Hi, we have a customer for a robot vacuum that also mops, with a small charging dock. It's a brand that sells only online, mostly to people in flats with hard floors, a few rugs and pets. This is a middle-priced machine: cost matters, but it mustn't feel cheap. They want 200,000 a year. Parcels get dropped and each return eats the profit on several sales, so nothing may shake loose or leak. Owners must be able to clear out hair and change whatever wears, battery included, with a screwdriver at most.

It has to go under furniture with 110 mm below it, and the body can be 360 mm across at most (bristles may stick out). Keep it under 3.3 kg with the dock. It should hold at least 0.25 L of dust and 0.2 L of water. We've promised 13,000 Pa of suction, 75 W at most, and two hours of quiet cleaning on a charge, at 14.4 V like our other cordless machines. It should drive at 0.25 m/s or more, map the rooms even in the dark, find its own way home, cross 18 mm door sills, and stop at stairs or when it's picked up. The dock may take 150 mm of wall, and uses our 19 V, 1 A adapter with the 5.5 x 2.1 mm barrel plug. A station that empties the dust will follow later, and this robot should work with it unchanged.

We're a mid-size appliance maker. We have a toolroom, plastics moulding, machining, sheet metal work and assembly lines, and regular suppliers for castings, rubber, springs, textiles, foam, turned parts, electronics, motors and batteries.

## Design

**What the brief comes down to**

I expect the robot to weigh 2.8 kg and the dock 0.1 kg. Water and dust add 3.5 N, so the wheels move about 31 N. These cases size most parts:

- Driving up a 10° ramp: 31 × sin 10° = 5.4 N. A wet mop pressed with 3 N at a friction of 0.6 adds 1.8 N, and I allow 3 N for brushes and rug. Together that is about 10 N.
- Blocked suction: 13 kPa on the 51 x 127 mm opening of the dust lid pulls with 84 N.
- Parcel drops, which need tests.

**Design decisions**

1. **A round body that turns on the spot.** It is 320 mm across, with the wheel axle 3 mm behind the middle. A square front sweeps corners better, but at the 360 mm limit its corners lie 255 mm from the turning centre, so it could get stuck in a gap that it had just entered. Instead, a three-armed side brush reaches 44 mm beyond the shell.

2. **A spinning lidar for the map.** A camera under the deck would save 16 mm of height, but needs light. The deck is at 80 mm and the turret at 96 mm, so the height limit allows the lidar. Its head runs on one thin ball bearing and is turned by a round belt.

3. **Heavy parts in front, water behind.** The only other supporting wheel is a caster ahead of the axle, so battery, blower and lidar go in front to balance the tank. A longer roller could lie ahead of the wheels, but would push the battery and blower into the tank's space. The roller therefore sits between the wheel wells: 129 mm long, with its gearbox beside it.

4. **Wheels on sprung arms.** Each wheel needs 5 N × 33 mm = 0.17 N m.
   - The 6 W motor gives 0.18 N m rated and 0.5 N m peak through three spur stages, 52:1. At 93 rpm that is 0.32 m/s. A worm would need one stage, but wastes about half the power and locks when the robot is pushed.
   - At peak torque the last gear sees 0.5 N m / 14.35 mm = 35 N. That is about 28 MPa in a 5 mm wide acetal tooth.
   - The axle runs in a ball bearing and a bronze bush. The PC-ABS arm is 49 mm long and drops the wheel 25 mm.
   - An 8 N spring on a 32 mm lever presses each wheel down with 5 N, and with 3 N when fully dropped. On a level floor the arm rests on its upper stop and the wheel carries more; whether its grip is enough for 5 N of drive is to be tested.

5. **A floating roller housing.** A fixed roller would carry the robot's weight on a rug. This housing swings 3° down and 8° up about a hinge 34 mm ahead of the roller, which is 1.8 mm and 4.7 mm at the roller. A rubber bellows keeps the air path shut. If the roller bears with 5 N at a friction of 0.5, it needs 5 × 0.5 × 19 = 48 N mm; the drive gives 55 rated and 150 peak. Felt rings at both ends keep hair out of the bearings.

6. **Dust and water in one rear unit.** Two separate containers would need two latches and two trips to the sink. Here the tank wraps round the dust chamber, and one latch frees both. Air passes the roller, bellows, flap, filter and a duct to the blower, and leaves through the side grilles. The 1.8 mm polycarbonate lid sees 0.65 × 0.013 × 51² / 1.8² = 7 MPa when the inlet is blocked. For the later station there is a port through the tank, 38 x 9 mm at its narrowest, and two charging strips at the rear.

7. **A pumped mop.** A wick would go on dripping while the robot is parked. A 1 W pump with a check valve feeds a trough with seven holes over a 249 mm wide pad. Two leaf springs and the mop's weight press it down with about 3 N.

8. **Sensing.** The bumper floats 4 mm on two springs that start to give at 2 × 0.37 N/mm × 4.4 mm = 3.3 N, and trips two microswitches. Five cliff sensors look down near the rim: one in front, and one ahead of and one behind each wheel. The front one is 38 mm ahead of the caster's contact, which leaves 0.12 s at full speed. Just after reversing, while the caster still points forward, it is 20 mm and 0.06 s. The rear pair is 34 mm behind the wheels' contact, which leaves 0.11 s in reverse. Switches above the wheel arms report lifting.

9. **Energy and dock.** Four 18650 cells hold 14.4 V × 3.2 Ah = 46 Wh. Two sprung bronze contacts, 1 N each, charge the robot from below. Three infrared lamps behind an opaque baffle mark left, middle and right for the receiver in the nose.

**Other drives**

- Side brush: 0.03 N m gives 0.4 N at the bristle tips; drag on rugs is to be tested.
- Lidar: 2.7 mN m rated, against one small bearing and air drag.

**Making**

- Shells, housings and gears are injection moulded. At 30 s a shot, one cavity makes 200,000 pieces in about 1,700 hours. Walls are mostly 1.6 to 2.8 mm, with draft, and slides form side openings.
- ABS for the body, PC-ABS for arms and gear cases, and polycarbonate where light or infrared must pass and for the tank. Acetal gears run against PA6 ones.
- Bellows, squeegee and roller sleeve are pressed in EPDM; foam, felt and mop pads are die cut.
- Axles are cold headed and knurled; contacts and leaf springs are stamped.
- Bought: motors, blower, pump, battery, range module, sensors, bearings, pins, screws, filter and bristles.

**Assembly and service**

1. Build the wheel arms, roller module, lidar and rear unit separately. Grease the gears before closing them. Weld the tank before the pump goes in through its hatchway.
2. Fit sensors, charging pads, caster and side gearmotor to the chassis, then the wheel arms, covers and springs.
3. Hang in the roller module and bond its bellows. Add blower, duct and main board.
4. Plug in the harness. The robot's leads plug in round the edge of the main board, with slack at the moving arms and housing. Those of the top have loops, so it can be lifted 100 mm to reach the plugs.
5. Screw the top down from below with eight screws, and hang the bumper.
6. Fit battery, guard, side brush and rear unit.

The owner unclips the roller guard, pulls off the side brush, and changes filter and mop pad by hand. The battery is behind four screws.

**Check against the brief**

- Body 360 mm, height 110 mm: met, 320 and 96 mm.
- Mass 3.3 kg: met by estimate, 2.9 kg with dock.
- Dust 0.25 L, water 0.2 L: met, 0.32 and 0.24 L.
- 13,000 Pa: the blower's rating; the value at the floor is to be tested.
- 75 W: blower, wheels, roller, side brush, pump and range module add up to 42 + 12 + 12 + 2 + 1 + 1.5 = 70.5 W. That leaves 4.5 W for the rest; to be tested. These are rated figures: the board's outputs allow the wheels 2 × 1.6 A, the roller 2 A and the blower 2.9 A, together 8.1 A × 14.4 V = 117 W. The control must therefore slow the blower and limit the wheels and roller to hold the total at 75 W.
- 14.4 V: met.
- Two hours of quiet cleaning: to be tested, noise included. It needs an average under 23 W; at 75 W the pack lasts 37 minutes.
- 0.25 m/s: met, 0.32 m/s at rated torque.
- Mapping in the dark and homing: to be tested, large flats included.
- 18 mm sills: missed for square ones. The bumper's lower edge is at 13.5 mm and the caster roller's radius is 11 mm. Bevelled sills are to be tested. For square ones the bumper's edge and the chassis edge behind it, at most 17 mm up, must rise above 18 mm, and sloping runners must help the caster up; their slope and the wheels' grip on the edge, while the belly drags on it, have to be worked out, and the runners take room round the front cliff sensor.
- Stairs and lifting: to be tested. With cliff sensors only in front and ahead of the wheels, the robot could reverse off a stair. The rear pair therefore looks down from the chassis behind the wheels, clear of the mop; whether it sees an edge soon enough is to be tested.
- Dock width 150 mm: the dock is 119 mm wide, so this is met if the adapter's plug and the bend of its cable take no more than 30 mm at its side; measure both, and make the dock narrower if they need more. The socket suits the 5.5 x 2.1 mm barrel, but the dock's wall keeps the plug 1.5 mm short of full depth; contact is to be tested. Charging takes 16.8 V × 0.8 A = 13.4 W of the adapter's 19 W; whether the rest covers losses, lamps and electronics has to be worked out.
- Later station: port and strips are there; to be tested with it.
- Owner service: met for roller, side brush, guard with squeegee, filter, mop pad and battery. A worn wheel needs bumper and top taken off, the caster is pressed on its stem, and the bellows is bonded in: missed for these three. The arm's spring and plug must be within reach once the wheel cover is off, the caster needs a stem that snaps into the chassis, and the bellows must clip in from the rear unit's bay; its tightness and the caster's hold in drops are to be tested.
- Parcel drops and leaks: to be tested.
- Cost: not costed.

Three more weak spots: the inlet's 3 mm foam seal has a gap of 1.8 mm, or 2.0 mm once the rear unit settles on its latch. That squeezes it by about 32%, less what moulding tolerances take. With a full tank, the nose must still outweigh the dock's contacts. Both need tests. The mop cannot be raised, so while it is fitted the robot has to keep off rugs. They stay uncleaned until the owner takes the mop off; we must ask the brand whether that will do, or else add a lift for the mop.

I have not yet drawn the sill changes or the three service changes into the model that follows. All of them hold up its release.

design.py (build123d, millimetres) builds the pieces and their assembly, and ends with product, the parts list, where each made piece names the folder of its shop programs. Its other words: bodies: what moves as one, the first standing still; joins: how the copies of a body hold; joints: a tree, each at 0 in the pose drawn; stops: copies that meet at the end of a range; couples: gears, screws, belts and cables; rolls: how it runs on the floor; springs: their two ends; cables: drawn only; order: each copy with the way it comes from, and how far; show: about six seconds of the product at work; along: threaded on before the wire is fixed; beside: lies by the product; bends: pressed aside as the other moves; carries: the load of its use; yearly: how many are made in a year; spec: the ratings, loads, sizes and flows of such a product; drives: what moves each axis. Part 1 of 4:

FILE: design.py
"""Robot vacuum and mop with lidar, on its charging dock. x points forward, y to the robot's left."""
from functools import cache
from math import acos, atan2, cos, degrees, dist, pi, radians, sin, sqrt, tan

from build123d import *


def polar(r, angle, centre=(0, 0)):
    return centre[0] + r * cos(radians(angle)), centre[1] + r * sin(radians(angle))


def bearing_to(a, b):
    return degrees(atan2(b[1] - a[1], b[0] - a[0]))


def meeting(a, ra, b, rb):
    """The point at ra from a and rb from b, left of the line from a to b."""
    d = dist(a, b)
    return polar(ra, bearing_to(a, b) + degrees(acos((ra * ra + d * d - rb * rb) / (2 * ra * d))), a)


def pair(x, y):
    return [(x, y), (x, -y)]


def pole(n, poles, pitch):
    """How far pole n lies beside the middle of its plug."""
    return (n - (poles + 1) / 2) * pitch


SIDES = (1, -1)  # left, right
DRAFT = 0.7
WALL, SKIN = 2.5, 2.8  # chassis, covers
SMALL_PILOT, SMALL_CLEAR, SMALL_HEAD = 1.75, 2.5, 4.8  # holes for ST2.2 screws
LARGE_PILOT, LARGE_CLEAR, LARGE_HEAD = 2.3, 3.2, 6.6  # holes for ST2.9 screws
PRESS = 0.06  # steel in a moulded hole
PIN_HOLE = 2.04  # for 2 mm pins, which are shut in at both ends or bonded

# Shell
BAND_R, SHELL_R, HEIGHT = 160, 157.5, 96
DECK, PANEL_T, SKIRT_Z = 80, 2.2, 16
SEAT_Z = DECK - PANEL_T
PANEL_REAR_R, PANEL_FRONT_R = 152, 137
SHELL_END, BUMPER_END, BAND_END = -30.5, -21.5, -13
FRONT_R, RIM_Z, SHELF_Z = 150.2, 33, 75.5  # the wall and the shelf behind the bumper
GRILLE_X, GRILLE_Z, GRILLE_PITCH, GRILLE_SLOTS = (-98, -43), 28.4, 4.6, 8
THUMB_Y, THUMB_Z = 23, 69
SHELL_SCREWS, CUP_Z = [*pair(108.4, 63.5), (19.4, -70.3), (16.5, 86), *pair(-55, 121)], 36
SHELF_SCREWS, SHELF_CUP_Z = pair(-7.3, 141), 60
CUPS = [(SHELL_SCREWS, CUP_Z), (SHELF_SCREWS, SHELF_CUP_Z)]
DECK_RIBS, RIB_Z = ((-135, -105, -75, -40), (-121, -80, -40, 0, 40, 80, 121)), 69.5
PANEL_SCREWS = [*pair(-120, 50), *pair(-75, 100), *pair(78, 92)]
PANEL_BOSS_Z = 72
KEY_X, KEY_SIZE, KEY_PITCH, KEY_TRAVEL = 112.5, (17, 42), 23, 0.25
KEY_BOARD_Z, KEY_FLANGE_Z, KEY_SCREWS = 68.4, SEAT_Z - 0.4, pair(KEY_X, 29)

# Bumper
BUMPER_TRAVEL, STRIP_Z, STRIP_T, STRIP_IN_R, BAND_Z = 4, 13.5, 3, 146.5, 21.5
STRIP_SCREWS = [polar(154, s * a) for a in (10, 30.7, 56.5, 85.8) for s in SIDES]
BUMPER_BOSS_Z = 22.6
PEG, PEG_R = (3.3, 145), 1.6
BUMPER_PLAY = [(0, 0), (-2, 2.8), (-3.5, 1.7), (-BUMPER_TRAVEL, 0), (-3.5, -1.7), (-2, -2.8)]  # it floats back and sideways; the springs centre its pegs in a vee
COLUMN_GAP = (3.8, 14.8)  # room for the bumper's side bosses
RETURN_Y, RETURN_Z, RETURN_X = 27, 28.6, (131, 151.8)  # return springs
SWITCH_ANGLE, SWITCH_R, SWITCH_PITCH, SWITCH_H = 58.5, 144.5, 6.5, 5.8
SWITCH_TURN = 5  # brings the lever's end toward the bumper
TERMINAL_X, TERMINAL_PITCH = -5, 5.08  # of a microswitch
SIDE_PANE, NOSE_PANE = (77.5, 97.5, 34, 66), (-18, 18, 47, 62)
EYE_ANGLES, EYE_R, EYE_SCREW_R, EYE_Z = (-56, 0), 146, 131, 62  # wall sensor, dock receiver
EYE_DOWELS = pair(141, 7)  # set their aim

# Chassis
BELLY, BELLY_X, BELLY_R, RAMP = 10, -25, 120, 0.16
LEDGE_X, LEDGE_R, LEDGE_Z = -53, 140, 23
DISH, DISH_Z = (82, 93), 18
COVER_T = 3
HATCH_X, HATCH_Y, HATCH_R = (13.7, 89.8), (-66, 14.4), 95
HATCH_SCREWS = [(81, -36.8), (81, 7.6), (20.5, -53.5), (20.5, 2)]
COVER_SCREWS = [(59.5, 73.5, BELLY), (25.4, 87, BELLY), (56, 135.6, LEDGE_Z)]
BATTERY_X, BATTERY_Y, BATTERY_Z = (28.4, 68.6), (-63.6, 8.8), 51.5
LEAD_WAY, LEAD_SILL, PACK_SOCKET = (66, 78, -27, -5), 33, (-16, 38)  # beside the pack, for its plug and a finger
CLIFF_R, CLIFF_ANGLES, CLIFF_SIZE = 144, (0, 75.7, -75.7, 105, -105), (7, 24)  # the last two are for reversing
PAD_X, PAD_Y, PAD_Z, PAD_SIZE, PAD_T = 113, 41, 15.2, (12, 20), 0.46
PAD_LEGS, PAD_LEG, PAD_BEND = 11.3, (6, 6), 0.5
CARPET, SPEAKER, SOUND_D, SOUND_PITCH = (94.5, -42.5), (32.5, -73.8), 10, 2
SPEAKER_SIZE, LEDGE_HOLE = (15, 11), (16.5, -142.5)
BAY_X, BAY_Y, BAY_Z = -67, 113.4, 62.6
ROLLER_GAP = (-64.5, -4.3, 84.5)
FLOOR_RIBS = [((-41, 99), (-66, 99), 50), ((-41, 109), (-66, 109), 50), ((-55, 124), (-55, 143), 26), ((-23, 131), (-23, 147), 31), ((111, 65), (131.5, 70), 31),
              ((104, 63.5), (70, 63.5), 31), ((104.5, 23), (104.5, 61), 31), ((63.5, 104), (63.5, 134), 31)]  # left and right
BOARD_Z, BOARD_T = 57.5, 1.6
BOARD_X, BOARD_Y, BOARD_NOTCH = (26, 124), (-58, 56), (76, 16)
SOCKETS = {  # mouths at the main board's edges: x, y and the turn from -y
    **{name: (x, BOARD_Y[0], 0) for name, x in (("battery", 42), ("speaker", 52.3), ("right wheel", 63.5), ("side brush", 79), ("right sensors", 92))},
    **{name: (BOARD_X[1], y, 90) for name, y in (("front cliff", -50), ("charging pads", -39), ("wall sensor", -28), ("dock receiver", -16), ("lidar", 16), ("keys", 32), ("left sensors", 46))},
    **{name: (x, BOARD_Y[1], 180) for name, x in (("blower", 86), ("left wheel", 101))},
    "roller": (BOARD_X[0], -40, 270), "rear unit": (BOARD_X[0], -29, 270), "rear cliffs": (BOARD_X[0], -18, 270)}
KEY_SOCKET = (KEY_X - 9, 0, 270)
GH_PITCH, PH_PITCH = 1.25, 2  # of the JST plugs
BOARD_SCREWS = [(34, -17), (62, -36), *pair(110, 17)]

# Wheels and their gearing
AXLE, WHEEL_R, WHEEL_Y, WHEEL_W, HUB_R, TREADS = (-3, 33), 33, 94.6, 17, 28, 18
PIVOT, ARM_Y, ARM_DROP = (46, 32), 112.2, 30
WELL_Y, WELL_Z = (92.7, 130.3), 55.5
ARM_SPLIT, ARM_W, FLOOR, PIN_FLOOR = 12.1, 16.1, 1.8, 0.6
JOURNAL_R, STUB_R = 13.7, 3.5
SHIFT, BACKLASH = 0.3, 0.09  # in modules
PINION, STAGES = 12, ((0.5, 50), (0.6, 44), (0.7, 41))  # module and teeth of each wheel
LEVELS = ((2.1, 4.6), (4.9, 8.4), (8.9, 13.9))
SPANS = [m * (PINION + z) / 2 for m, z in STAGES]
ARM_OUT = (PIVOT[0] - AXLE[0], AXLE[1] - PIVOT[1])
ARM_FIRST = polar(SPANS[0], 23)
ARM_SECOND = meeting(ARM_FIRST, SPANS[1], ARM_OUT, SPANS[2])
ARM_SCREWS = [polar(19.5, -97, ARM_OUT), polar(19.5, 40, ARM_OUT), (20.5, -10.3)]
WHEEL_MOTOR_SCREWS = [polar(6, 23 + a) for a in (90, -90)]
HORN, HORN_R, HORN_SLOT = (-6, 32), 3.8, (32.48, 54.95)
SPRING_Y, SPRING_Z = ARM_Y + (ARM_SPLIT + ARM_W) / 2, PIVOT[1] + HORN[1]
SPRING_X = (-19, PIVOT[0] - HORN[0] - HORN_R)
DROP_SWITCH, DROP_SEAT_Z, CAM_R = (50, 118.5), 54.5, 21.3  # over a cam on the arm
CASTER_X, CASTER_TRAIL, CASTER_R, SOCKET_R, SOCKET_Z, STEM_Z = 114.5, 9, 11, 23, 29, 37

# Main roller and side brush
ROLLER, ROLLER_R, ROLLER_HALF, SLEEVE_R, TUBE_R = (-30, 19), 19, 64.5, 11.5, 9.525
TWIST, ROWS, ROW_ANGLE, FIN_ANGLE, CROSSBAR_Y = -50, 3, 65, 110, 23
TUNNEL_R, TUNNEL_Y, GUARD_Z = 20, 70.5, 9
HINGE, HINGE_Y, FLOAT, SINK = (4, 19), 13, 8, 3  # degrees up and down from a level floor
BRUSH_BITE = 0.4  # of bristles and squeegee into the floor, which bends them
CAP_SCREW_Y, CRADLE_Z = HINGE_Y + 13.5, 21.2
LATCH_Y, HOOK_Y = 46, 57
NECK_X, NECK_Y, NECK_Z = (-55.2, -52.6), 28, (21, 36)
INLET_SEAT_X, INLET_SEAL_W, INLET_SEAL_T = BAY_X + 0.2, 3, 3  # the foam between the bay's wall and the bin
BOOT_FOLDS, BOOT_PITCH, CUFF = (-57.1, -61.5), 4.4, 0.95
FLOAT_STOP = polar(HINGE[0] - ROLLER[0], 180 - FLOAT, HINGE)  # the roller's axis when fully raised
SQUEEGEE_STUDS, SQUEEGEE_LUGS = [(-50, y) for y in (-61, -20.5, 20.5, 61)], pair(-50.2, 40)
CROSS_R, CROSS_W, CROSS_Z = 4.9, 3, (-6.5, -9.2, -12.7)  # the roller's coupling: its root, the end of its straight flanks, its tip
BOX_Y, BOX_SPLIT, IDLER, OUTPUT = -72.7, 8.8, 40, 24
BOX_IDLER = polar(STAGES[1][0] * (IDLER + OUTPUT) / 2, 97)
BOX_FIRST = polar(STAGES[1][0] * (IDLER + PINION) / 2, 38, BOX_IDLER)
BOX_MOTOR = polar(SPANS[0], -4, BOX_FIRST)
BOX_SCREWS = [(24.6, 4), (-24.6, 4), (24, 42.5)]
ROLLER_MOTOR_SCREWS = [polar(8, -4 + a, BOX_MOTOR) for a in (90, -90)]
BRUSH, BRUSH_R, BRUSH_ANGLE, BRUSH_ARMS = (86, -96), 73, 6, 3
SIDE_MOTOR, SIDE_SCREWS, SIDE_EAR_Z = (95.5, -79.5), [(73, -76), (109, -90)], 36

# Air path
BLOWER, BLOWER_R, BLOWER_Z = (42, 42.5), 29, (17, 47.5)
BLOWER_SCREWS, BLOWER_EAR_Z = [(75, 56), (68, 20), (24, 76)], 24
DUCT_SCREWS = [polar(26, a, BLOWER) for a in (0, 100, -100)]
DUCT_X, DUCT_R, DUCT_Z = -64, 22, (48.7, 59.6)
OUTLET, CLEAN_AIR = (23, 62, 51, 58.5), (23, 57.5, 51, 57.5)  # windows in the chassis, and in the rear unit
PINS, POLE_PITCH = (-100, 55), 3.6  # y and z of the spring pins

# Lidar
LIDAR, TURRET_R, SLIT_Z, POSTS = (57, 0), 32.5, (80, 88), 3
TURRET_SCREWS, TURRET_EAR_Z = [polar(40, a, LIDAR) for a in (80, -80, 135, -135)], 73.8
LIDAR_Z, LIDAR_MOTOR = 64.5, (9, 0)
LIDAR_SCREWS = [polar(41, 48, LIDAR), polar(41, -48, LIDAR), (-8, 0)]
BELT_Z, DRUM_R, PULLEY_R, ROTOR_Z = 70.5, 26, 4.5, 76.5
RANGE_SCREWS = pair(0, 20.9)

# Rear unit and mop
BIN_X, BIN_Y, BIN_R, BIN_WALL = -68.4, 112.3, 157.2, 2
BIN_Z, SUMP_Z, SEAM_Z, BIN_TOP = 16, 12.5, 47.5, 62.2
DUST_Y, DUST_R, FOOT_Y, SUMP_Y = 68.5, 141, 34, 105  # 0.32 L of dust, 0.24 L of water
PORT = (24, 21, 39)  # half width, bottom, top
PUMP, POCKET, PUMP_SIZE, PUMP_TOP = (-79, -100), (-89.5, -88.5), (15, 14), 47
PUMP_INLET, NIPPLE, HATCHWAY_Y = 5, (PUMP[0], -82), -76.6  # the pump goes in from above after welding
FILL, VENT = (-93, 90), (-105, -78)  # one in the roof of each wing
LATCH_X, LATCH_HALF, LATCH_Z, LATCH_TRAVEL = -147.6, 13.5, 48.5, 3
LATCH_SPRING_X, LATCH_PIN, CATCH_LENGTH = -142.4, (8.5, 53), 6
TRIM_ANGLES, TRIM_Z, CONTACT_ANGLE, CONTACT_SIZE = (5.4, 25.6), 51, 20, (21, 4.6)
LID_X, LID_Y, LID_Z, LID_SEAT_Z = (-123, -72.4), 63.7, 60.4, 59.7
LID_HINGE, LID_HINGE_Y, LID_OPEN = (-65.6, 60), -25, 271  # open, it hangs against the front wall
LID_MAGNETS, BIN_TRAVEL = pair(-118, 40), 170
FILTER = (-108, -73.3, -42, 62.5, 43, 50)
MOP_LUGS, LUG_LENGTH, LUG_Z, MOP_FLOAT = ((-100, 60), (-137, 35)), 10, (6.9, 8.4), 1  # front and rear pair, under the bin
MOP_SPRINGS, MOP_SPRING_Z = pair(-134, 48), 7.8
MOP_X, MOP_Y, MOP_NOTCH, MOP_R, MOP_T = -49, 124.5, (-73, 89.5), 156.5, 3

# Dock
DOCK_X, DOCK_SIZE, DOCK_H, DOCK_FLOOR = 181, (40, 118), 80, 3
DOCK_SCREWS, DOCK_CUP_Z = pair(DOCK_X, 22), 40
DOCK_BOARD_Z, DOCK_BOARD_SCREWS = 6, [(173, -38), (189, 6)]
DOCK_FEET = [*pair(190, 40), *pair(112, 41)]
JACK, SOCKET, DOCK_SOCKET, BEACON_SOCKET = (184, 14.1), (184, -43.7), (172.4, -13), (175.5, 8)
DOCK_LAMPS = [(DOCK_X, 0), (DOCK_X + 8, -21)]
TONGUE_X, TONGUE_Z, TONGUE_STOP_Z = 149, 8, 12.6  # sprung contacts
BAFFLE_X, BAFFLE_Z = 165, (DOCK_CUP_Z + 2, DOCK_CUP_Z + 4, 62)
BEACON_X, BEACON_HALF, BEACON_TOP, BEAM_Z, BEAM_PITCH = 179.5, 14.5, 74.9, 55, 6.5  # level with the robot's receiver
BEACON_PLUG = (-BEACON_HALF, 69, 270)

# Leaf springs, from their screw: a flat foot, a slope, a flat crest up to the end, and a lead that dips
LEAF_HEEL, LEAF_BEND = 6, 3
TONGUE = {"t": 0.38, "width": 8, "height": PAD_Z - PAD_T - TONGUE_Z, "foot": 8, "slope": 20, "end": 35, "lead": 15, "dip": 25}
MOP_SPRING = {"t": 0.3, "width": 6, "height": SUMP_Z - MOP_SPRING_Z, "foot": 6, "slope": 15, "end": 31, "lead": 5, "dip": 25}


# Sketches
def rect(x0, x1, y0, y1, r=0):
    with BuildSketch() as sketch:
        with Locations(((x0 + x1) / 2, (y0 + y1) / 2)):
            Rectangle(abs(x1 - x0), abs(y1 - y0))
        if r:
            fillet(sketch.vertices(), r)
    return sketch.sketch


def disc(r, at=(0, 0)):
    with BuildSketch() as sketch:
        with Locations(at):
            Circle(r)
    return sketch.sketch


def brick_outline(x, y, r):
    return rect(-x / 2, x / 2, -y / 2, y / 2, r)


def pill(width, length, at=(0, 0)):
    """Round at both ends, its width along x."""
    with BuildSketch() as sketch:
        with Locations(at):
            SlotOverall(max(width, length), min(width, length), rotation=90 * (length > width))
    return sketch.sketch


def outline(corners):
    """A polygon; a third number rounds that corner."""
    area = sum(a[0] * b[1] - a[1] * b[0] for a, b in zip(corners, corners[1:] + corners[:1]))
    with BuildSketch() as sketch:
        Polygon(*[c[:2] for c in (corners if area > 0 else corners[::-1])], align=None)
        for x, y, r in (c for c in corners if len(c) > 2):
            fillet(sketch.vertices().sort_by_distance((x, y, 0))[0], r)
    return sketch.sketch


def hull(circles, grow=0):
    """A taut line round circles (centre, radius), given anticlockwise."""
    circles = [(c, r + grow) for c, r in circles]
    ahead = circles[1:] + circles[:1]
    normals = [bearing_to(a, b) - degrees(acos((ra - rb) / dist(a, b))) for (a, ra), (b, rb) in zip(circles, ahead)]
    with BuildSketch() as sketch:
        with BuildLine():
            for k, ((a, ra), (b, rb)) in enumerate(zip(circles, ahead)):
                CenterArc(a, ra, normals[k - 1], (normals[k] - normals[k - 1]) % 360)
                Line(polar(ra, normals[k], a), polar(rb, normals[k], b))
        make_face()
    return sketch.sketch


def arch(r, at, foot):
    """A half circle on splayed legs that end at the height foot."""
    return hull([(at, r), ((at[0], foot - 40), r + (at[1] - foot + 40) * tan(radians(1)))]) & rect(at[0] - 2 * r - 5, at[0] + 2 * r + 5, foot, at[1] + r + 1)


def grown(sketch, by):
    return Face(sketch.face().outer_wire().offset_2d(by, Kind.INTERSECTION)) if by else sketch


def rounded(sketch, r, *corners):
    face = sketch.face()
    return face.fillet_2d(r, [face.vertices().sort_by_distance((*c, 0))[0] for c in corners] or face.vertices())


def involute(module, teeth, shift):
    """A 20 degree spur gear with a tooth on +x."""
    pressure, pitch = radians(20), module * teeth / 2
    base, tip, root = pitch * cos(pressure), pitch + module * (1 + shift), pitch - module * (1.25 - shift)
    roll = lambda a: tan(a) - a
    half = lambda r: degrees((pi / 2 + 2 * shift * tan(pressure) - BACKLASH) / teeth + roll(pressure) - roll(acos(min(base / r, 1))))
    start, edges = base if base > root + 0.1 else root, []
    for middle in (360 / teeth * k for k in range(teeth)):
        for side in SIDES:
            edges.append(Edge.make_three_point_arc(*[polar(r, middle + side * half(r)) for r in (start, (start + tip) / 2, tip)]))
            if start > root:
                edges.append(Edge.make_line(*[polar(r, middle + side * half(r)) for r in (root, start)]))
        edges.append(Edge.make_line(polar(tip, middle - half(tip)), polar(tip, middle + half(tip))))
        edges.append(Edge.make_line(polar(root, middle + half(root)), polar(root, middle + 360 / teeth - half(root))))
    return Face(Wire.combine(edges)[0])


# Solids and features
def prism(sketch, z0, z1, draft=DRAFT):
    """The sketch at z0, drawn in by the draft on its way to z1."""
    way, solids = 1 if z1 > z0 else -1, []
    for face in sketch.faces():
        solid = Solid.extrude(Pos(0, 0, z0) * face, (0, 0, z1 - z0))
        if draft:
            walls = [f for f in solid.faces() if abs(f.normal_at().Z) < 0.5]
            solid = solid.draft(walls, Plane((0, 0, z0), z_dir=(0, 0, way)), draft)
        solids.append(solid)
    return solids[0] if len(solids) == 1 else Part(solids)


def along_x(sketch, x0, x1, draft=0):
    """The sketch is drawn in y and z."""
    return Plane.YZ.location * prism(sketch, x0, x1, draft)


def along_y(sketch, y0, y1, draft=0):
    """The sketch is drawn in x and z."""
    return Plane.XZ.location * prism(sketch, -y0, -y1, draft)


def block(x0, x1, y0, y1, z0, z1):
    return prism(rect(x0, x1, y0, y1), z0, z1, 0)


def post(r, z0, z1, at=(0, 0), draft=DRAFT):
    plane = Plane((at[0], at[1], z0), x_dir=(0.6, 0.8, 0), z_dir=(0, 0, 1 if z1 > z0 else -1))
    height = abs(z1 - z0)
    return Solid.make_cone(r, r - height * tan(radians(draft)), height, plane) if draft else Solid.make_cylinder(r, height, plane)


def turned(corners, at=(0, 0), seam=180):
    """A profile in r and z, revolved about the upright through at."""
    return Pos(*at) * Rot(0, 0, seam) * Solid.revolve((Plane.XZ * outline(corners)).face(), 360, Axis.Z)


def pad(sketch, z0, z1, draft=DRAFT):
    add(prism(sketch, z0, z1, draft))


def cut(*solids):
    add(list(solids), mode=Mode.SUBTRACT)


def trim(solid):
    add(solid, mode=Mode.INTERSECT)


def pocket(sketch, z0, z1, draft=DRAFT):
    cut(prism(sketch, z0, z1, draft))


def posts(places, d, z0, z1, draft=DRAFT):
    return [post(d / 2, z0, z1, at, draft) for at in places]


def bosses(places, d, z0, z1, draft=DRAFT):
    add(posts(places, d, z0, z1, draft))


def holes(places, d, z0, z1, draft=0):
    cut(*posts(places, d, z0, z1, draft))


def rib(a, b, z0, z1, root=1.5):
    return prism(Pos((a[0] + b[0]) / 2, (a[1] + b[1]) / 2) * Rot(0, 0, bearing_to(a, b)) * rect(-dist(a, b) / 2, dist(a, b) / 2, -root / 2, root / 2), z0, z1, 0.55)


def pilot_pins(places, d, z0, z1, draft=0.55):
    """Holes with a lead-in at z0."""
    way, foot = 1 if z1 > z0 else -1, d / 2 - abs(z1 - z0) * tan(radians(draft))
    return [turned([(0, z0), (d / 2 + 0.3, z0), (d / 2, z0 + way * 0.4), (foot, z1), (0, z1)], at) for at in places]


def pilots(places, d, z0, z1):
    cut(*pilot_pins(places, d, z0, z1))


def bores(places, d, z0, z1):
    cut(*pilot_pins(places, d, z0, z1, 0))


def seat(at, d, z0, z1, land=2.9):
    """A bore that grips on a straight land at its floor z1, and widens toward its mouth."""
    start = z1 + (land if z0 > z1 else -land)
    cut(turned([(0, z0), (d / 2 + abs(z0 - start) * tan(radians(2)), z0), (d / 2, start), (d / 2, z1), (0, z1)], at))


def both(solid):
    return [solid, solid.mirror(Plane.XZ)]


def flipped(part, about):
    with BuildPart() as other:
        add(part.mirror(about))
    return other.part


# Chassis
def ramp(g):
    rise = BELLY + g + 70 * RAMP
    return turned([(0, -20), (340, -20), (340, rise), (BELLY_R + 70, rise), (BELLY_R, BELLY + g), (0, BELLY + g)], (BELLY_X, 0))


@cache
def belly(g=0):
    """All that lies under the lower skin, raised by g."""
    wells = rect(LEDGE_X - 20, 60.5 - g, g - 133, 133 - g, 6.5 - g)
    ledge = prism(rect(LEDGE_X - g, 230, -230, 230) - disc(LEDGE_R - g) - wells, BELLY - 1, LEDGE_Z + g, 1)
    dishes = [turned([(0, 5), (31 + 1.5 * g, 5), (18 + g / 2, DISH_Z + g, 7 + g), (0, DISH_Z + g)], at, 0) for at in pair(*DISH)]
    return ramp(g) + ledge + dishes


def hatch_outline(g=0):
    return grown(rounded(rect(*HATCH_X, *HATCH_Y) & disc(HATCH_R), 3), g)


def cover_outline(g=0):
    return grown(outline([(21, 68, 8), (64.6, 68, 8), (64.6, 150), (50.5, 150), (50.5, 132.7), (42, 132.7), (42, 112), (21, 112)]), g)


def wheel_well(g):
    inner, outer = WELL_Y
    plan = outline([(-39.5, inner, 4), (62, inner, 2), (62, 116), (57.5, 120), (57.5, outer, 3), (-23.7, outer, 2), (-23.7, 113.7), (-39.5, 113.7, 4)])
    wheel = along_y(disc(WHEEL_R + 2.5 + g, AXLE), 80, 120) & prism(rect(-34 - g, 29 + g, inner - g, 113.7 + g), 5, 75) & block(-50, 50, 80, 120, 50, 75)
    return prism(grown(plan, g), 5, WELL_Z + g) + wheel


def bay(g):
    """The rear unit's bay, which widens to the rear."""
    plan = outline([(BAY_X + g, BAY_Y + g), (-230, BAY_Y + 2 + g), (-230, -BAY_Y - 2 - g), (BAY_X + g, -BAY_Y - g)])
    return prism(plan, 5, 75) & along_y(outline([(BAY_X + 5, 0), (BAY_X + 5, BAY_Z + g), (-235, BAY_Z + 2 + g), (-235, 0)]), -130, 130)


@cache
def underside(g=0):
    """The belly with every recess that opens downward, grown by g."""
    rebates = [belly(COVER_T + g) & wall for wall in both(prism(cover_outline(0.2 + g), 8, 35))]
    channels = [ramp(0.5 + g) & wall for wall in both(prism(rect(PAD_X - 12.5 - g, 160, PAD_Y - 14.8 - g, PAD_Y + 15.5 + g, 6.5 + g), 8, 35))]  # lead the dock's contacts to the pads
    rooms = [prism(hatch_outline(0.2 + g), 8, BELLY + COVER_T + g), bay(g), *both(wheel_well(g)),
             prism(rect(BATTERY_X[0] - g, BATTERY_X[1] + g, BATTERY_Y[0] - g, BATTERY_Y[1] + g, 0.8 + g), 8, BATTERY_Z + g),
             prism(rect(LEAD_WAY[0], LEAD_WAY[1] + g, LEAD_WAY[2] - g, LEAD_WAY[3] + g, 2 + g), 8, BATTERY_Z + g),
             post(SOCKET_R + g, 8, SOCKET_Z + g, (CASTER_X, 0)),
             *both(prism(rect(PAD_X - 11 - g, PAD_X + 10 + g, PAD_Y - 14 - g, PAD_Y + 14 + g, 5 + g), 8, PAD_Z + g, 3)),
             *[post(LARGE_HEAD / 2 + g * 0.7, z + g, 8, at, -0.55) for places, z in CUPS for at in places]]
    return belly(g) + rooms + rebates + channels


def saddle_slots():
    """For the arms' journals; at the outer one the cover alone forms the well's wall."""
    inner, outer = WELL_Y
    slots = [along_y(arch(JOURNAL_R + 0.25, PIVOT, 8), inner - 3, inner + 2), along_y(arch(STUB_R + 0.25, PIVOT, 8), outer - 2, outer + 2.6),
             prism(rect(49, 58.3, outer - 6.3, outer + 0.6), 8, LEDGE_Z + COVER_T), prism(rect(41.8, 51, outer + 2, outer + 4.3), 8, LEDGE_Z - 0.7)]
    return [slot for left in slots for slot in both(left)]


def inlet_seat():
    """The seat of the inlet's seal leans like the bin's face, so that the foam is squeezed evenly."""
    return facing((INLET_SEAT_X, 0, sum(NECK_Z) / 2), (-1, 0, tan(radians(DRAFT))))


def bay_windows():
    """Dust inlet, air outlet, room for the lid's hinge, spring pins; and the seat of the inlet's seal."""
    windows = [rect(-NECK_Y, NECK_Y, *NECK_Z, 3), rect(*OUTLET, 2), rect(LID_HINGE_Y - 21, LID_HINGE_Y + 21, 56.5, BAY_Z - 0.1), rect(PINS[0] - 8, PINS[0] + 8, PINS[1] - 2.5, PINS[1] + 2.5)]
    seat = along_x(mouth(INLET_SEAL_W + 0.3), BAY_X + 1, BAY_X - 8) & inlet_seat() * block(-40, 40, -20, 20, 0, 10)
    return [*[along_x(window, BAY_X + 3, BAY_X - 8) for window in windows], seat]


def at_cliffs(solid):
    return [Rot(0, 0, a) * Pos(CLIFF_R, 0) * solid for a in CLIFF_ANGLES]


def drive_bulge():
    """Beside the roller's drive."""
    return along_y(disc(8, (ROLLER[0], 16.3)), -ROLLER_GAP[2], -WELL_Y[0]) & block(-40, -20, -100, -80, 0, BELLY + 1)


def drop_pockets():
    x, y = DROP_SWITCH
    return both(block(x - 6.5, x + 6.5, y - 3, y + 3, DROP_SEAT_Z, WELL_Z + WALL + 1))


def swept(at, r):
    """The room that a round part of the bumper takes as it floats."""
    return hull([((at[0] + u, at[1] + v), r) for u, v in BUMPER_PLAY])


def switch_seat(s):
    """Where a bumper switch lies in plan."""
    return Rot(0, 0, s * SWITCH_ANGLE) * Pos(SWITCH_R, 0) * Rot(0, 0, s * SWITCH_TURN)


def make_chassis():
    floor, ledge, rebate = BELLY + WALL, LEDGE_Z + WALL, BELLY + COVER_T
    to_switch = Rot(0, 0, SWITCH_ANGLE)
    rim = prism(rect(SHELL_END - SKIN - 0.1, 160, -160, 160), 11, RIM_Z) - post(FRONT_R - 2.2, RIM_Z, 10)
    rim -= [*both(to_switch * prism(rect(145, 155, -23, 7.5), RIM_Z + 1, ledge)), *both(prism(rect(144, 155, RETURN_Y - 7, RETURN_Y + 7), RIM_Z, ledge)),
            *both(prism(rect(PEG[0] - 7, COLUMN_GAP[1], 144, 155), RIM_Z + 1, ledge))]
    collar = prism(pill(CLIFF_SIZE[0] + 3.6, CLIFF_SIZE[1] + 3.6), LEDGE_Z + 1, RIM_Z)
    bezel = prism(pill(CLIFF_SIZE[0] + 2.4, CLIFF_SIZE[1] + 1.4) - pill(CLIFF_SIZE[0] - 0.4, CLIFF_SIZE[1] - 1.4), LEDGE_Z + 0.5, LEDGE_Z - 0.7)
    trough = prism(rect(RETURN_X[0] - 2.2, 135, RETURN_Y - 5.5, RETURN_Y + 5.5) - rect(RETURN_X[0] + 0.2, 150, RETURN_Y - 3.7, RETURN_Y + 3.7), 14, RIM_Z - 1)
    fence = Pos(*SPEAKER) * prism(brick_outline(SPEAKER_SIZE[0] + 2.8, SPEAKER_SIZE[1] + 2.8, 2.5) - brick_outline(SPEAKER_SIZE[0] + 0.2, SPEAKER_SIZE[1] + 0.2, 1.2), rebate + WALL - 0.5, rebate + WALL + 2)
    rest_z = HINGE[1] - (HINGE[0] + 62.5) * sin(radians(SINK)) - 3 * cos(radians(SINK))
    anchor = prism(rect(SPRING_X[0] - 4, SPRING_X[0] + 0.1, SPRING_Y - 3.5, SPRING_Y + 3.5, 1), WELL_Z + 1, SPRING_Z + 4)
    cradle = prism(rect(HINGE[0] - 4.5, HINGE[0] + 4.5, HINGE_Y + 2.4, HINGE_Y + 6.4), floor - 1, CRADLE_Z) - along_y(Pos(*HINGE) * Rot(0, 0, 180) * arch(2.2, (0, 0), -6), HINGE_Y, HINGE_Y + 10)
    rail = along_x(rect(BAY_Y - 5.4, BAY_Y + 1.5, BIN_Z - 3.8, BIN_Z - 0.1), BAY_X + 0.5, -103, DRAFT)
    x, y = DROP_SWITCH
    with BuildPart() as chassis:
        add([underside(WALL), rim])
        add([*at_cliffs(collar), fence, *both(trough), *both(anchor), *both(cradle),
             *[peg for at in pair(0, SWITCH_PITCH / 2) for peg in both(switch_seat(1) * turned([(0, ledge - 1), (1.05, ledge - 1), (1.05, ledge + 2.9), (0.8, ledge + 5), (0, ledge + 5)], at))],
             *[prism(rect(x - 0.8, x + 0.8, -100, 100), BAY_Z + 1.5, BAY_Z + 6) for x in (-88, -104)],  # ribs on the bay's roof
             rib(*pair(LATCH_X - 2.2, THUMB_Y + 4), BAY_Z + 2, RIB_Z - 0.3)])  # closes the thumb notch
        add([wall for a, b, z in FLOOR_RIBS for wall in both(rib(a, b, BELLY + 1, z, 2))])
        add([rib((BATTERY_X[1] + 1, y), (x, y), BELLY + 1, z, 2) for x, y, z in ((90.5, -2, 29), (105, -30, 31))])
        add([*posts(pair(HINGE[0], CAP_SCREW_Y), 5.6, floor - 1, CRADLE_Z), *posts(HATCH_SCREWS, 5.6, rebate + 1, rebate + 8),
             *[boss for x, y, z in COVER_SCREWS for boss in posts(pair(x, y), 5.6, z + COVER_T + 1, z + COVER_T + 7)],
             *posts(BLOWER_SCREWS, 5.6, floor - 1, BLOWER_EAR_Z), *posts(SIDE_SCREWS, 5.6, 12, SIDE_EAR_Z),
             *posts(BOARD_SCREWS[:2], 5.4, BATTERY_Z + 1, BOARD_Z), *posts(BOARD_SCREWS[2:], 5.8, SOCKET_Z + 1, BOARD_Z),
             post(4.5, SOCKET_Z + 1, STEM_Z, (CASTER_X, 0)), post(6.8, 11, 21, CARPET)])
        cut(underside())
        add([*both(rail), *at_cliffs(bezel), drive_bulge(), *both(prism(rect(x - 8, x + 8, y - 4.4, y + 4.4), WELL_Z + 0.5, DROP_SEAT_Z - 0.7))])
        trim(prism((disc(SHELL_R - SKIN - 0.3) & rect(-170, SHELL_END - SKIN, -170, 170)) + disc(FRONT_R + 0.3), 5, 80))
        cut(*saddle_slots(), *bay_windows(), prism(rect(*ROLLER_GAP[:2], -ROLLER_GAP[2], ROLLER_GAP[2], 1), floor + 0.1, 5),
            *both(block(*HORN_SLOT, SPRING_Y - 2.6, SPRING_Y + 2.6, WELL_Z - 1, WELL_Z + WALL + 1)),
            *drop_pockets(), *both(block(x - 8.6, x + 6.3, y - 2.2, y + 2.2, DROP_SEAT_Z - 1, WELL_Z + WALL + 1)),
            *both(prism(swept(PEG, PEG_R) + swept(STRIP_SCREWS[-2], 2.6), LEDGE_Z - 1, ledge + 0.1, 0)), post(1, LEDGE_Z - 1, ledge + 0.1, LEDGE_HOLE, 0),
            *at_cliffs(prism(pill(CLIFF_SIZE[0] + 0.2, CLIFF_SIZE[1] + 0.2), RIM_Z + 1, LEDGE_Z + 1.5)),
            *[block(PAD_X - slot, PAD_X + slot, y - 0.6, y + 0.6, PAD_Z - 1, PAD_Z + 4) for s in SIDES for y in (s * PAD_Y - PAD_LEGS, s * PAD_Y + PAD_LEGS) for slot in [(PAD_LEG[0] - PRESS) / 2]],
            block(LATCH_X, LATCH_X + CATCH_LENGTH + 0.8, -6.8, 6.8, BAY_Z - 1, 70), block(-160, -151, -THUMB_Y, THUMB_Y, BAY_Z - 1, 70),
            prism(rect(LEAD_WAY[1] - 4, LEAD_WAY[1] + 5, LEAD_WAY[2] + 3, LEAD_WAY[3] - 3), BATTERY_Z + 3, LEAD_SILL))  # the battery's lead
        cut(*both(prism(rect(PIVOT[0] - 13, PIVOT[0] + 13, 78, WELL_Y[0] - 1.5), 22, 8)),  # the wheel motors pass here
            *at_cliffs(prism(pill(5.4, 21), LEDGE_Z + 2, 20, 0)), *[hole for places, z in CUPS for hole in posts(places, LARGE_CLEAR, z - 1, z + 3, 0)],
            post(2.12, SOCKET_Z - 1, STEM_Z + 1, (CASTER_X, 0), 0), post(4.2, floor + 1, 9, CARPET, 0), post(5.5, DISH_Z - 1, DISH_Z + 3, BRUSH, 0), post(SOUND_D / 2, rebate - 1, rebate + 3, SPEAKER, 0),
            *pilot_pins(HATCH_SCREWS, SMALL_PILOT, rebate, rebate + 6.5),
            *[hole for x, y, z in COVER_SCREWS for hole in pilot_pins(pair(x, y), SMALL_PILOT, z + COVER_T, z + COVER_T + 5.9)],
            *pilot_pins(pair(HINGE[0], CAP_SCREW_Y), SMALL_PILOT, CRADLE_Z, floor), *pilot_pins(BLOWER_SCREWS, SMALL_PILOT, BLOWER_EAR_Z, floor + 3),
            *pilot_pins(SIDE_SCREWS, SMALL_PILOT, SIDE_EAR_Z, ledge - 0.5),
            *pilot_pins(BOARD_SCREWS[:2], SMALL_PILOT, BOARD_Z, BATTERY_Z + 0.6), *pilot_pins(BOARD_SCREWS[2:], SMALL_PILOT, BOARD_Z, BOARD_Z - 10),
            *pilot_pins(pair(SPRING_X[0] - 2, SPRING_Y), 1.5, SPRING_Z + 4, SPRING_Z - 2),  # for the hooks of the wheel springs
            blanking())
        seat(CARPET, 10.1, 21, floor)
        add([rest for s in SIDES for rest in both(rib((BAY_X + 1.5, LATCH_Y + s * 10.8), (-61, LATCH_Y + s * 10.8), BELLY, rest_z, 2))])  # the roller housing hangs on these when the floor falls away
    return chassis.part


def blanking():
    """The mark in the left dish, which has no brush."""
    return post(11.5, DISH_Z - 1, DISH_Z + 0.4, (BRUSH[0], -BRUSH[1]), 0)


def make_hatch():
    with BuildPart() as hatch:
        pad(hatch_outline(), BELLY + COVER_T, BELLY)
        pocket(rect(25.5, 76, -62, 11, 2) & disc(HATCH_R - 3), BELLY - 1, BELLY + 0.3, 0)  # label field
        holes(HATCH_SCREWS, SMALL_HEAD, BELLY, BELLY + 1.8)
        holes(HATCH_SCREWS, SMALL_CLEAR, BELLY, BELLY + COVER_T)
    return hatch.part


def make_left_cover():
    inner, outer = WELL_Y
    with BuildPart() as cover:
        pad(cover_outline() & disc(FRONT_R), 30, 8)
        trim(belly(COVER_T))
        saddles = [prism(rect(PIVOT[0] - 13.6, PIVOT[0] + 13.6, inner - 2.2, inner - 0.1), 11.5, PIVOT[1] - 5) - along_y(disc(JOURNAL_R + 0.25, PIVOT), 85, 95),
                   prism(rect(PIVOT[0] - 3.4, PIVOT[0] + 3.4, outer + 0.1, outer + 2.1), 17, PIVOT[1] - 1.5) - along_y(disc(STUB_R + 0.25, PIVOT), 125, 135)]
        add(saddles)
        cut(belly())
        pocket(rect(0, 37, inner, 113, 2) + rect(0, 43.5, 111.5, outer, 1.5), 30, 8)
        for x, y, z in COVER_SCREWS:
            holes([(x, y)], SMALL_HEAD, z - 1, z + 1.8)
            holes([(x, y)], SMALL_CLEAR, z, z + COVER_T + 1)
    return cover.part


def make_right_cover():
    with BuildPart() as cover:
        add(make_left_cover().mirror(Plane.XZ))
        holes([SPEAKER], SOUND_D, BELLY + 1, BELLY + COVER_T)
        rings = [polar(r * SOUND_PITCH, a + 60 * k, SPEAKER) for r, a in ((1, 0), (sqrt(3), 30), (2, 0)) for k in range(6)]
        holes([SPEAKER, *rings], 1.4, BELLY - 1, BELLY + 2)  # sound holes
    return cover.part


def make_charge_pad():
    """Face down at z = 0, with two legs that go through the chassis."""
    half, (width, height) = PAD_LEGS + PAD_T / 2, PAD_LEG
    section = rect(-half, half, 0, 12, PAD_BEND + PAD_T) - rect(PAD_T - half, half - PAD_T, PAD_T, 14, PAD_BEND)
    with BuildPart() as plate:
        add(along_x(section & rect(-half - 1, half + 1, -1, height), -width / 2, width / 2))
        pad(rect(-PAD_SIZE[0] / 2, PAD_SIZE[0] / 2, -PAD_SIZE[1] / 2, PAD_SIZE[1] / 2, 0.8), 0, PAD_T, 0)
    return plate.part


# Upper frame, panel, turret cap and keys
def shell_r(z):
    return SHELL_R - (z - SKIRT_Z) * tan(radians(DRAFT))


@cache
def frame_body(g=0):
    """The frame's outside, or with g its inside."""
    top = SEAT_Z - g if g else DECK
    rear = turned([(0, 5), (shell_r(5) - g, 5), (shell_r(top) - g, top, 1.5 if g else 4.2), (0, top)], seam=0) & prism(rect(-180, SHELL_END - g + 0.1, -180, 180), 5, 90)
    wall = lambda z: FRONT_R - g - (z - RIM_Z) * tan(radians(DRAFT))
    front = turned([(0, 5), (wall(5), 5), (wall(SHELF_Z - g), SHELF_Z - g), (PANEL_FRONT_R - g, SHELF_Z - g), (PANEL_FRONT_R - g - 0.1, SEAT_Z - g), (0, SEAT_Z - g)])
    return rear + front


def frame_notches():
    """Openings in the walls that run out at their lower edge."""
    gate = lambda half, top, r: outline([(-half - 0.02 * top, 0), (half + 0.02 * top, 0), (half, top, r), (-half, top, r)])
    return [post(FRONT_R + 0.9, 0, RIM_Z, draft=DRAFT), block(SHELL_END - 0.02, 200, -200, 200, 0, SKIRT_Z + 0.01),
            along_x(gate(BAY_Y - 0.6, BAY_Z + 0.4, 2), -90, -230), along_x(gate(THUMB_Y, THUMB_Z, 1.2), -145, -230),
            Rot(0, 0, EYE_ANGLES[0]) * along_x(gate(18, 68.2, 2), 140, 160), along_x(gate(22, 65, 2), 140, 170),
            *both(prism(rect(COLUMN_GAP[0] - 0.9, COLUMN_GAP[1] + 0.9, 145, 160), 5, SHELF_Z + 0.5))]


def grille():
    """The left one: grooves, with a slit through the top of each."""
    skin = post(200, 20, 70, draft=0) - post(shell_r(20) - 1.1, 20, 70)
    middle, length = sum(GRILLE_X) / 2, GRILLE_X[1] - GRILLE_X[0]
    levels = [GRILLE_Z + GRILLE_PITCH * k for k in range(GRILLE_SLOTS)]
    return [(along_y(pill(length, 2.6, (middle, z)), 110, 165) & skin) + (along_y(rect(GRILLE_X[0] + 3, GRILLE_X[1] - 3, z, z + 1.1), 110, 165) - post(shell_r(20) - SKIN - 0.8, 20, 70)) for z in levels]


def turret_seats(g=0):
    seats = disc(TURRET_R + 3.2 + g, LIDAR)
    for at in TURRET_SCREWS:
        seats += hull([(at, 3.4 + g), (polar(30, bearing_to(LIDAR, at), LIDAR), 3.4 + g)])
    return seats


def make_frame():
    ceiling = SEAT_Z - SKIN
    eyes = [polar(EYE_SCREW_R, a) for a in EYE_ANGLES]
    stop_x, stop_z = FLOAT_STOP[0], FLOAT_STOP[1] + TUNNEL_R + 2.1
    with BuildPart() as frame:
        add(frame_body())
        cut(frame_body(SKIN), block(-200, 200, -200, 200, 0, SKIRT_Z))
        pocket(disc(PANEL_REAR_R + 0.15), DECK + 1, SEAT_Z, 0)
        cut(*frame_notches()[:1], *frame_notches()[2:])
        bosses(SHELL_SCREWS, 7.6, ceiling + 0.5, CUP_Z + WALL)
        bosses(SHELF_SCREWS, 6.6, SHELF_Z - 1, SHELF_CUP_Z + WALL)
        across, along = DECK_RIBS
        add([rib(*pair(x, sqrt((SHELL_R - 2) ** 2 - x * x)), ceiling + 0.5, RIB_Z) for x in across])
        add([rib((across[-1] if abs(y) < 50 else sqrt((PANEL_FRONT_R - 4) ** 2 - y * y), y), (-sqrt((SHELL_R - 2) ** 2 - y * y), y), ceiling + 0.5, RIB_Z) for y in along])
        bosses(PANEL_SCREWS, 9.6, ceiling + 0.5, PANEL_BOSS_Z - 1.8)
        bosses(LIDAR_SCREWS, 5.6, ceiling + 0.5, LIDAR_Z + 2)
        bosses(KEY_SCREWS, 5.6, ceiling + 0.5, KEY_BOARD_Z + BOARD_T)
        bosses(eyes, 5.6, ceiling + 0.5, EYE_Z)
        bosses([(stop_x, 0)], 10, ceiling + 0.5, stop_z)  # stops the roller housing
        dowel = [(0, SHELF_Z - 1), (2, SHELF_Z - 1), (1.85, EYE_Z), (1, EYE_Z), (1, EYE_Z - 2.4), (0.7, EYE_Z - 3), (0, EYE_Z - 3)]
        add([Rot(0, 0, a) * turned(dowel, at) for a in EYE_ANGLES for at in EYE_DOWELS])
        add(both(prism(rect(DROP_SWITCH[0] - 3.5, DROP_SWITCH[0] - 1.6, DROP_SWITCH[1] - 2, DROP_SWITCH[1] + 2.6), ceiling + 0.5, DROP_SEAT_Z + 6.6, 0.55)))  # keep the drop switches seated
        pad(turret_seats(1.8), ceiling + 0.5, TURRET_EAR_Z - 1.8)
        bosses(TURRET_SCREWS, 5.4, TURRET_EAR_Z - 1, TURRET_EAR_Z - 6.5)
        pocket(turret_seats(), DECK, TURRET_EAR_Z)
        holes([LIDAR], 2 * TURRET_R + 1, 70, DECK)
        pocket(pill(KEY_SIZE[0] + 3.6, KEY_SIZE[1] + 3.6, (KEY_X, 0)), 74, DECK, 0)
        holes(SHELL_SCREWS, 4.4, DECK, CUP_Z + WALL + 10.5, DRAFT)  # cored from above
        holes([(stop_x, 0)], 6.6, DECK, stop_z + 2, DRAFT)
        holes(PANEL_SCREWS, 6, DECK, PANEL_BOSS_Z, DRAFT)
        holes(PANEL_SCREWS, SMALL_CLEAR, 68, 74)
        for places, z in CUPS:
            pilots(places, LARGE_PILOT, z + WALL, z + WALL + 9)
        pilots(LIDAR_SCREWS, SMALL_PILOT, LIDAR_Z + 2, ceiling)
        pilots(KEY_SCREWS, SMALL_PILOT, KEY_BOARD_Z + BOARD_T, ceiling + 0.6)
        pilots(eyes, SMALL_PILOT, EYE_Z, ceiling)
        pilots(TURRET_SCREWS, SMALL_PILOT, TURRET_EAR_Z, 65)
        cut(*[side for slot in grille() for side in both(slot)])
    return frame.part

def make_panel():
    step = SHELL_END - 0.8
    plan = (disc(PANEL_REAR_R) & rect(-160, step, -160, 160)) + disc(PANEL_FRONT_R)
    plan = rounded(plan, 5, *pair(step, 133))
    with BuildPart() as panel:
        pad(plan, SEAT_Z, DECK, 3)
        cut(turned([(PANEL_FRONT_R - 1.4, DECK), (PANEL_FRONT_R + 0.4, DECK - 1), (PANEL_FRONT_R + 0.4, DECK)]) & block(step + 5, 150, -150, 150, 70, 90))
        bosses(PANEL_SCREWS, 5.6, SEAT_Z, PANEL_BOSS_Z)
        pilots(PANEL_SCREWS, SMALL_PILOT, PANEL_BOSS_Z, SEAT_Z)
        cut(turned([(0, 77), (TURRET_R + 3, 77), (TURRET_R + 3, SEAT_Z + 0.8), (TURRET_R + 5, DECK), (0, DECK)], LIDAR))
        pocket(pill(KEY_SIZE[0] + 0.5, KEY_SIZE[1] + 0.5, (KEY_X, 0)), 77, 81, 0)
    return panel.part


def make_turret():
    low, high = SLIT_Z
    r = TURRET_R
    with BuildPart() as cap:
        add(turned([(0, HEIGHT), (r - 0.2, HEIGHT, 1), (r, high), (r - 2, high), (r - 2.2, HEIGHT - 2, 0.5), (0, HEIGHT - 2)], LIDAR))
        add(turned([(r + 0.3, TURRET_EAR_Z), (r + 2.8, TURRET_EAR_Z), (r + 2.7, low - 1), (r + 0.2, low - 0.2)], LIDAR))
        wall = turned([(r - 1.9, low - 3), (r + 1.2, low - 3), (r + 1.2, low - 0.8), (r + 0.3, low + 0.4), (r + 0.02, high), (r - 0.3, high + 1), (r - 2.1, high + 1)])
        side = [(1.95, low - 3), (2.08, high, 1.4), (3.8, high), (3.8, high + 1)]  # blended into the cap only
        stay = wall & along_x(outline([*side, *[(-y, *rest) for y, *rest in side[::-1]]]), r - 4, r + 4)
        add([Pos(*LIDAR) * Rot(0, 0, 360 / POSTS * k) * stay for k in range(POSTS)])
        add([prism(hull([(at, 3.1), (polar(r + 3.5, bearing_to(LIDAR, at), LIDAR), 3.1)]), TURRET_EAR_Z, TURRET_EAR_Z + 2) for at in TURRET_SCREWS])
        holes(TURRET_SCREWS, SMALL_CLEAR, 70, 80)
    return cap.part


def make_keys():
    width, length = KEY_SIZE
    with BuildPart() as keys:
        pad(pill(width, length), KEY_FLANGE_Z, DECK + 0.1, 2)
        pad(pill(width + 3, length + 3), KEY_FLANGE_Z, KEY_FLANGE_Z - 1.2)
        pocket(pill(width - 3, length - 3), 75, SEAT_Z + 0.3)
        bosses(pair(0, KEY_PITCH / 2), 3, SEAT_Z + 0.3, KEY_BOARD_Z + BOARD_T + 4.3)
    return keys.part


# Bumper
def bumper_room():
    return turned([(0, 5), (shell_r(5) - SKIN, 5), (shell_r(75.7) - SKIN, 75.7, 1), (140, 75.95), (0, 75.95)])


def side_pane(g=0, draft=0):
    x0, x1, z0, z1 = SIDE_PANE
    return along_y(rect(x0 - g, x1 + g, z0 - g, z1 + g, 2.5 + g), -112, -170, draft)


def nose_pane(g=0, draft=0):
    y0, y1, z0, z1 = NOSE_PANE
    return along_x(rect(y0 - g, y1 + g, z0 - g, z1 + g, 2.5 + g), 148, 170, draft)


def make_bumper():
    foot = STRIP_Z + STRIP_T
    with BuildPart() as bumper:
        add(turned([(141.5, foot), (shell_r(foot), foot), (shell_r(76), 76, 4), (154, DECK, 1.5), (151.3, DECK, 1), (146.5, 78, 12), (141.5, 77.5)]))
        cut(bumper_room())
        trim(prism(rect(BUMPER_END, 170, -170, 170), foot, 85))
        bosses(STRIP_SCREWS[:-2], 5.2, BUMPER_BOSS_Z, foot)
        add([column & post(shell_r(foot) - 1, foot, DECK) for column in posts(STRIP_SCREWS[-2:], 5.5, 76.5, foot, 0.55)])  # the side bosses run up to the lip
        pilots(STRIP_SCREWS, SMALL_PILOT, foot, BUMPER_BOSS_Z + 1)
        for y in (RETURN_Y, -RETURN_Y):  # spring seats
            add([along_x(disc(3, (y, RETURN_Z)), RETURN_X[1] + 2, RETURN_X[1], 2), along_x(disc(2.2, (y, RETURN_Z)), RETURN_X[1], RETURN_X[1] - 3, 8)])
        cut(side_pane(), nose_pane())
    return bumper.part


def pane(opening):
    inside = lambda depth: post(shell_r(20) - depth, 20, 72)
    with BuildPart() as window:
        add((opening(-0.03, DRAFT) & inside(0)) - inside(SKIN + 0.5))
        add((opening(1.5) & inside(SKIN + 0.03)) - inside(SKIN + 1.1))
    return window.part


def make_side_window():
    return pane(side_pane)


def make_nose_window():
    return pane(nose_pane)


def make_strip():
    top = STRIP_Z + STRIP_T
    inner = disc(STRIP_IN_R)
    for angle, half, reach in ((0, 16, 153.5), (75.7, 17, 153), (-75.7, 17, 153), (45, 18, 149.5), (-45, 18, 149.5), (66, 9, 148.6), (-66, 9, 148.6)):  # clear of cliff sensors, brush and wheel wells
        inner += Rot(0, 0, angle) * outline([(135, -half - 5), (reach - 0.8, -half + 1, 3), (reach, 0), (reach - 0.8, half - 1, 3), (135, half + 5)])
    ends = outline([(BUMPER_END, 156), (BUMPER_END + 7, 145), (BUMPER_END + 7, -145), (BUMPER_END, -156), (BUMPER_END, -170), (170, -170), (170, 170), (BUMPER_END, 170)])
    with BuildPart() as strip:
        pad((disc(SHELL_R) & ends) - inner, STRIP_Z, top, 0)
        band = turned([(SHELL_R - 0.5, STRIP_Z), (BAND_R, STRIP_Z), (BAND_R - 0.15, BAND_Z, 0.9), (SHELL_R + 0.25, BAND_Z), (SHELL_R + 0.15, top), (SHELL_R - 0.5, top)])
        add(band & prism(rect(BAND_END, 170, -170, 170), STRIP_Z, 25, 2))
        add(both(prism(hull([(PEG, PEG_R + 0.2), ((PEG[0], PEG[1] + 4.5), PEG_R + 0.2)]), STRIP_Z, LEDGE_Z - 0.3)))
        bosses(pair(*PEG), 2 * PEG_R - 0.04, LEDGE_Z - 0.3, LEDGE_Z + WALL + 0.1, 0)
        add([Rot(0, 0, s * 19) * prism(rect(STRIP_IN_R + 0.3, STRIP_IN_R + 2.3, -3, 3), top - 1, LEDGE_Z - 0.3) for s in SIDES])  # keep the bumper from lifting
        holes(STRIP_SCREWS, SMALL_HEAD - 0.2, STRIP_Z, STRIP_Z + 1.7)
        holes(STRIP_SCREWS, SMALL_CLEAR, STRIP_Z, top)
    return strip.part


# Gears, drawn at their height over the gearbox's floor
def make_pinion():
    with BuildPart() as pinion:
        pad(involute(STAGES[0][0], PINION, SHIFT), LEVELS[0][0] + 0.1, LEVELS[0][1] + 0.8, 0)
        bores([(0, 0)], 2.3 - PRESS, LEVELS[0][0] + 0.1, LEVELS[0][1] + 1)
    return pinion.part


def compound_gear(stage):
    (low, high), top = LEVELS[stage], LEVELS[stage + 1][1] + 0.2
    with BuildPart() as gear:
        pad(involute(*STAGES[stage], -SHIFT), low, high, 0)
        pad(involute(STAGES[stage + 1][0], PINION, SHIFT), high, top, 0)
        pocket(disc(10.2) - disc(5.6), low, low + 0.8 + stage * 0.6, 3)
        bores([(0, 0)], 2.15, low, top)
    return gear.part


def make_first_gear():
    return compound_gear(0)


def make_second_gear():
    return compound_gear(1)


def make_axle_gear():
    low, high = LEVELS[2]
    with BuildPart() as gear:
        pad(involute(*STAGES[2], -SHIFT), low, high, 0)
        pocket(disc(11.2) - disc(4.6), low, low + 2.6, 3)
        add(turned([(0, 0.4), (3.4, 0.4), (4.1, 1.4), (4.3, low + 0.1), (4.3, high), (3.4, high + 0.3), (0, high + 0.3)]))
        seat((0, 0), 5 - PRESS, 0.4, high + 0.3, 7.5)
    return gear.part


def make_idler():
    low, high = LEVELS[1]
    with BuildPart() as gear:
        pad(involute(STAGES[1][0], IDLER, -SHIFT), low, high, 0)
        pocket(disc(9.2) - disc(3), low, low + 1.4, 3)
        bores([(0, 0)], 2.15, low, high)
    return gear.part


def cross(g=0):
    r, w = CROSS_R + g, CROSS_W / 2 + g
    return (rect(-r, r, -w, w) + rect(-w, w, -r, r)) & disc(r)


def make_roller_gear():
    """With its journal and the four lugs that turn the roller."""
    low, high = LEVELS[1]
    root, straight, tip = CROSS_Z
    with BuildPart() as gear:
        pad(involute(STAGES[1][0], OUTPUT, SHIFT), low, high, 0)
        bosses([(0, 0)], 11.4, low, FLOOR)
        bosses([(0, 0)], 10.02, FLOOR, FLOOR - 2.9, 0)  # seat of bearing 6700
        bosses([(0, 0)], 9.98, FLOOR - 2.9, root)
        pad(cross(), root, straight, 0.55)
        pad(cross(-0.03), straight, tip, 9)  # tapered, so that the roller tilts out
        bosses([(0, 0)], 7.6, high, high + 3)
        holes([(0, 0)], 5.2, high + 3, root + 2, DRAFT)
    return gear.part


# Wheel arms: the left ones, x toward the axle and z outward
def arm_outline(g=0):
    return hull([((0, 0), 10.1), (ARM_OUT, 17), (ARM_SECOND, 15.9), (ARM_FIRST, 15.1)], g)


def make_left_case():
    cam = disc(CAM_R) & outline([(0, 0), (16, 19), (16, 26.6), (0, 26.6), (-6.7, 18.4), (-6.4, 6.4)])  # lets the drop switch go at 25 degrees
    with BuildPart() as case:
        pad(cam, FLOOR, ARM_SPLIT)
        pocket((disc(CAM_R - 1.7) & outline([(-4.8, 8), (4.5, 8), (4.5, 21), (-2.4, 21), (-5, 17.8)])) - arm_outline(0.1), ARM_SPLIT, FLOOR)
        pad(cam, FLOOR, 0, 0)
        pad(arm_outline(0.1), FLOOR, ARM_SPLIT)
        pocket(arm_outline(-FLOOR), ARM_SPLIT, FLOOR)
        bosses(ARM_SCREWS, 6.8, FLOOR, ARM_SPLIT)
        pad(arm_outline(0.1), FLOOR, 0, 0)
        sleeve, end = WELL_Y[0] + 0.7 - ARM_Y, WELL_Y[0] - 2.6 - ARM_Y
        add(turned([(0, FLOOR), (14.75, FLOOR), (14.5, sleeve), (JOURNAL_R, sleeve), (JOURNAL_R - 0.05, end), (12.55, end), (12.27, 0), (0, 0)]))  # the motor's sleeve is the pivot
        bosses([ARM_OUT], 15.2, 0.5, -6)
        bosses([ARM_SECOND], 5, FLOOR, LEVELS[1][0] - 0.2)
        bosses([ARM_FIRST], 5, FLOOR, LEVELS[0][0] - 0.1)
        seat(ARM_OUT, 11 - 0.04, FLOOR + 0.1, -4.7)  # bearing 685
        holes([ARM_OUT], 9, -7, 0)
        holes([(0, 0)], 6.1, -1, FLOOR + 1)
        holes(WHEEL_MOTOR_SCREWS, 2.2, -1, FLOOR + 0.1)
        holes([ARM_FIRST, ARM_SECOND], PIN_HOLE, PIN_FLOOR, 6)
        pilots(ARM_SCREWS, SMALL_PILOT, ARM_SPLIT, FLOOR)
    return case.part


def make_left_lid():
    inside, shoulder = ARM_W - FLOOR, WELL_Y[1] - 0.7 - ARM_Y
    with BuildPart() as lid:
        pad(arm_outline(), ARM_SPLIT, ARM_W)
        pad(hull([((0, 4), 5.6), (HORN, HORN_R)]), ARM_SPLIT, ARM_W)  # the spring's horn
        pocket(arm_outline(-FLOOR), ARM_SPLIT, inside)
        bosses(ARM_SCREWS, 6.8, ARM_SPLIT, ARM_W)
        bosses([ARM_FIRST], 5, inside, LEVELS[1][1] + 0.4)
        bosses([ARM_OUT], 11.4, ARM_W - 0.1, shoulder)
        bosses([(0, 0)], 10, ARM_W - 0.1, shoulder)
        bosses([ARM_FIRST, ARM_SECOND], 4.4, ARM_W - 0.1, shoulder)  # close the seats of the gear pins
        bosses([(0, 0)], 2 * STUB_R, shoulder, shoulder + 3)
        holes([(0, 0)], 3.6, inside, shoulder + 1.2, DRAFT)
        holes([ARM_OUT], 8 - PRESS, inside - 1, shoulder + 1)  # seat of the bush and its flange
        holes([ARM_OUT], 10.3, inside - 1, inside + 0.8)
        bores([ARM_FIRST], PIN_HOLE, LEVELS[1][1] + 0.4, PIN_FLOOR + 16.1)
        bores([ARM_SECOND], PIN_HOLE, inside, PIN_FLOOR + 16.1)
        holes([HORN], 2.4, ARM_W, ARM_SPLIT, DRAFT)
        holes(ARM_SCREWS, SMALL_HEAD - 0.3, ARM_W, ARM_W - 1.9, DRAFT)
        holes(ARM_SCREWS, SMALL_CLEAR, ARM_W, ARM_SPLIT, DRAFT)
    return lid.part


def make_right_case():
    return flipped(make_left_case(), Plane.YZ)


def make_right_lid():
    return flipped(make_left_lid(), Plane.YZ)


AXLE_PROFILE = [(0, -16), (1.9, -16), (2.3, -15.5), (2.3, -6.4), (2.5, -5.9), (2.5, 13.5), (2, 14.2), (2, 17), (1.7, 17.3), (0, 17.3)]


def make_axle():
    """Knurled in the wheel and in the gear."""
    with BuildPart() as axle:
        add(turned(AXLE_PROFILE))
    return axle.part
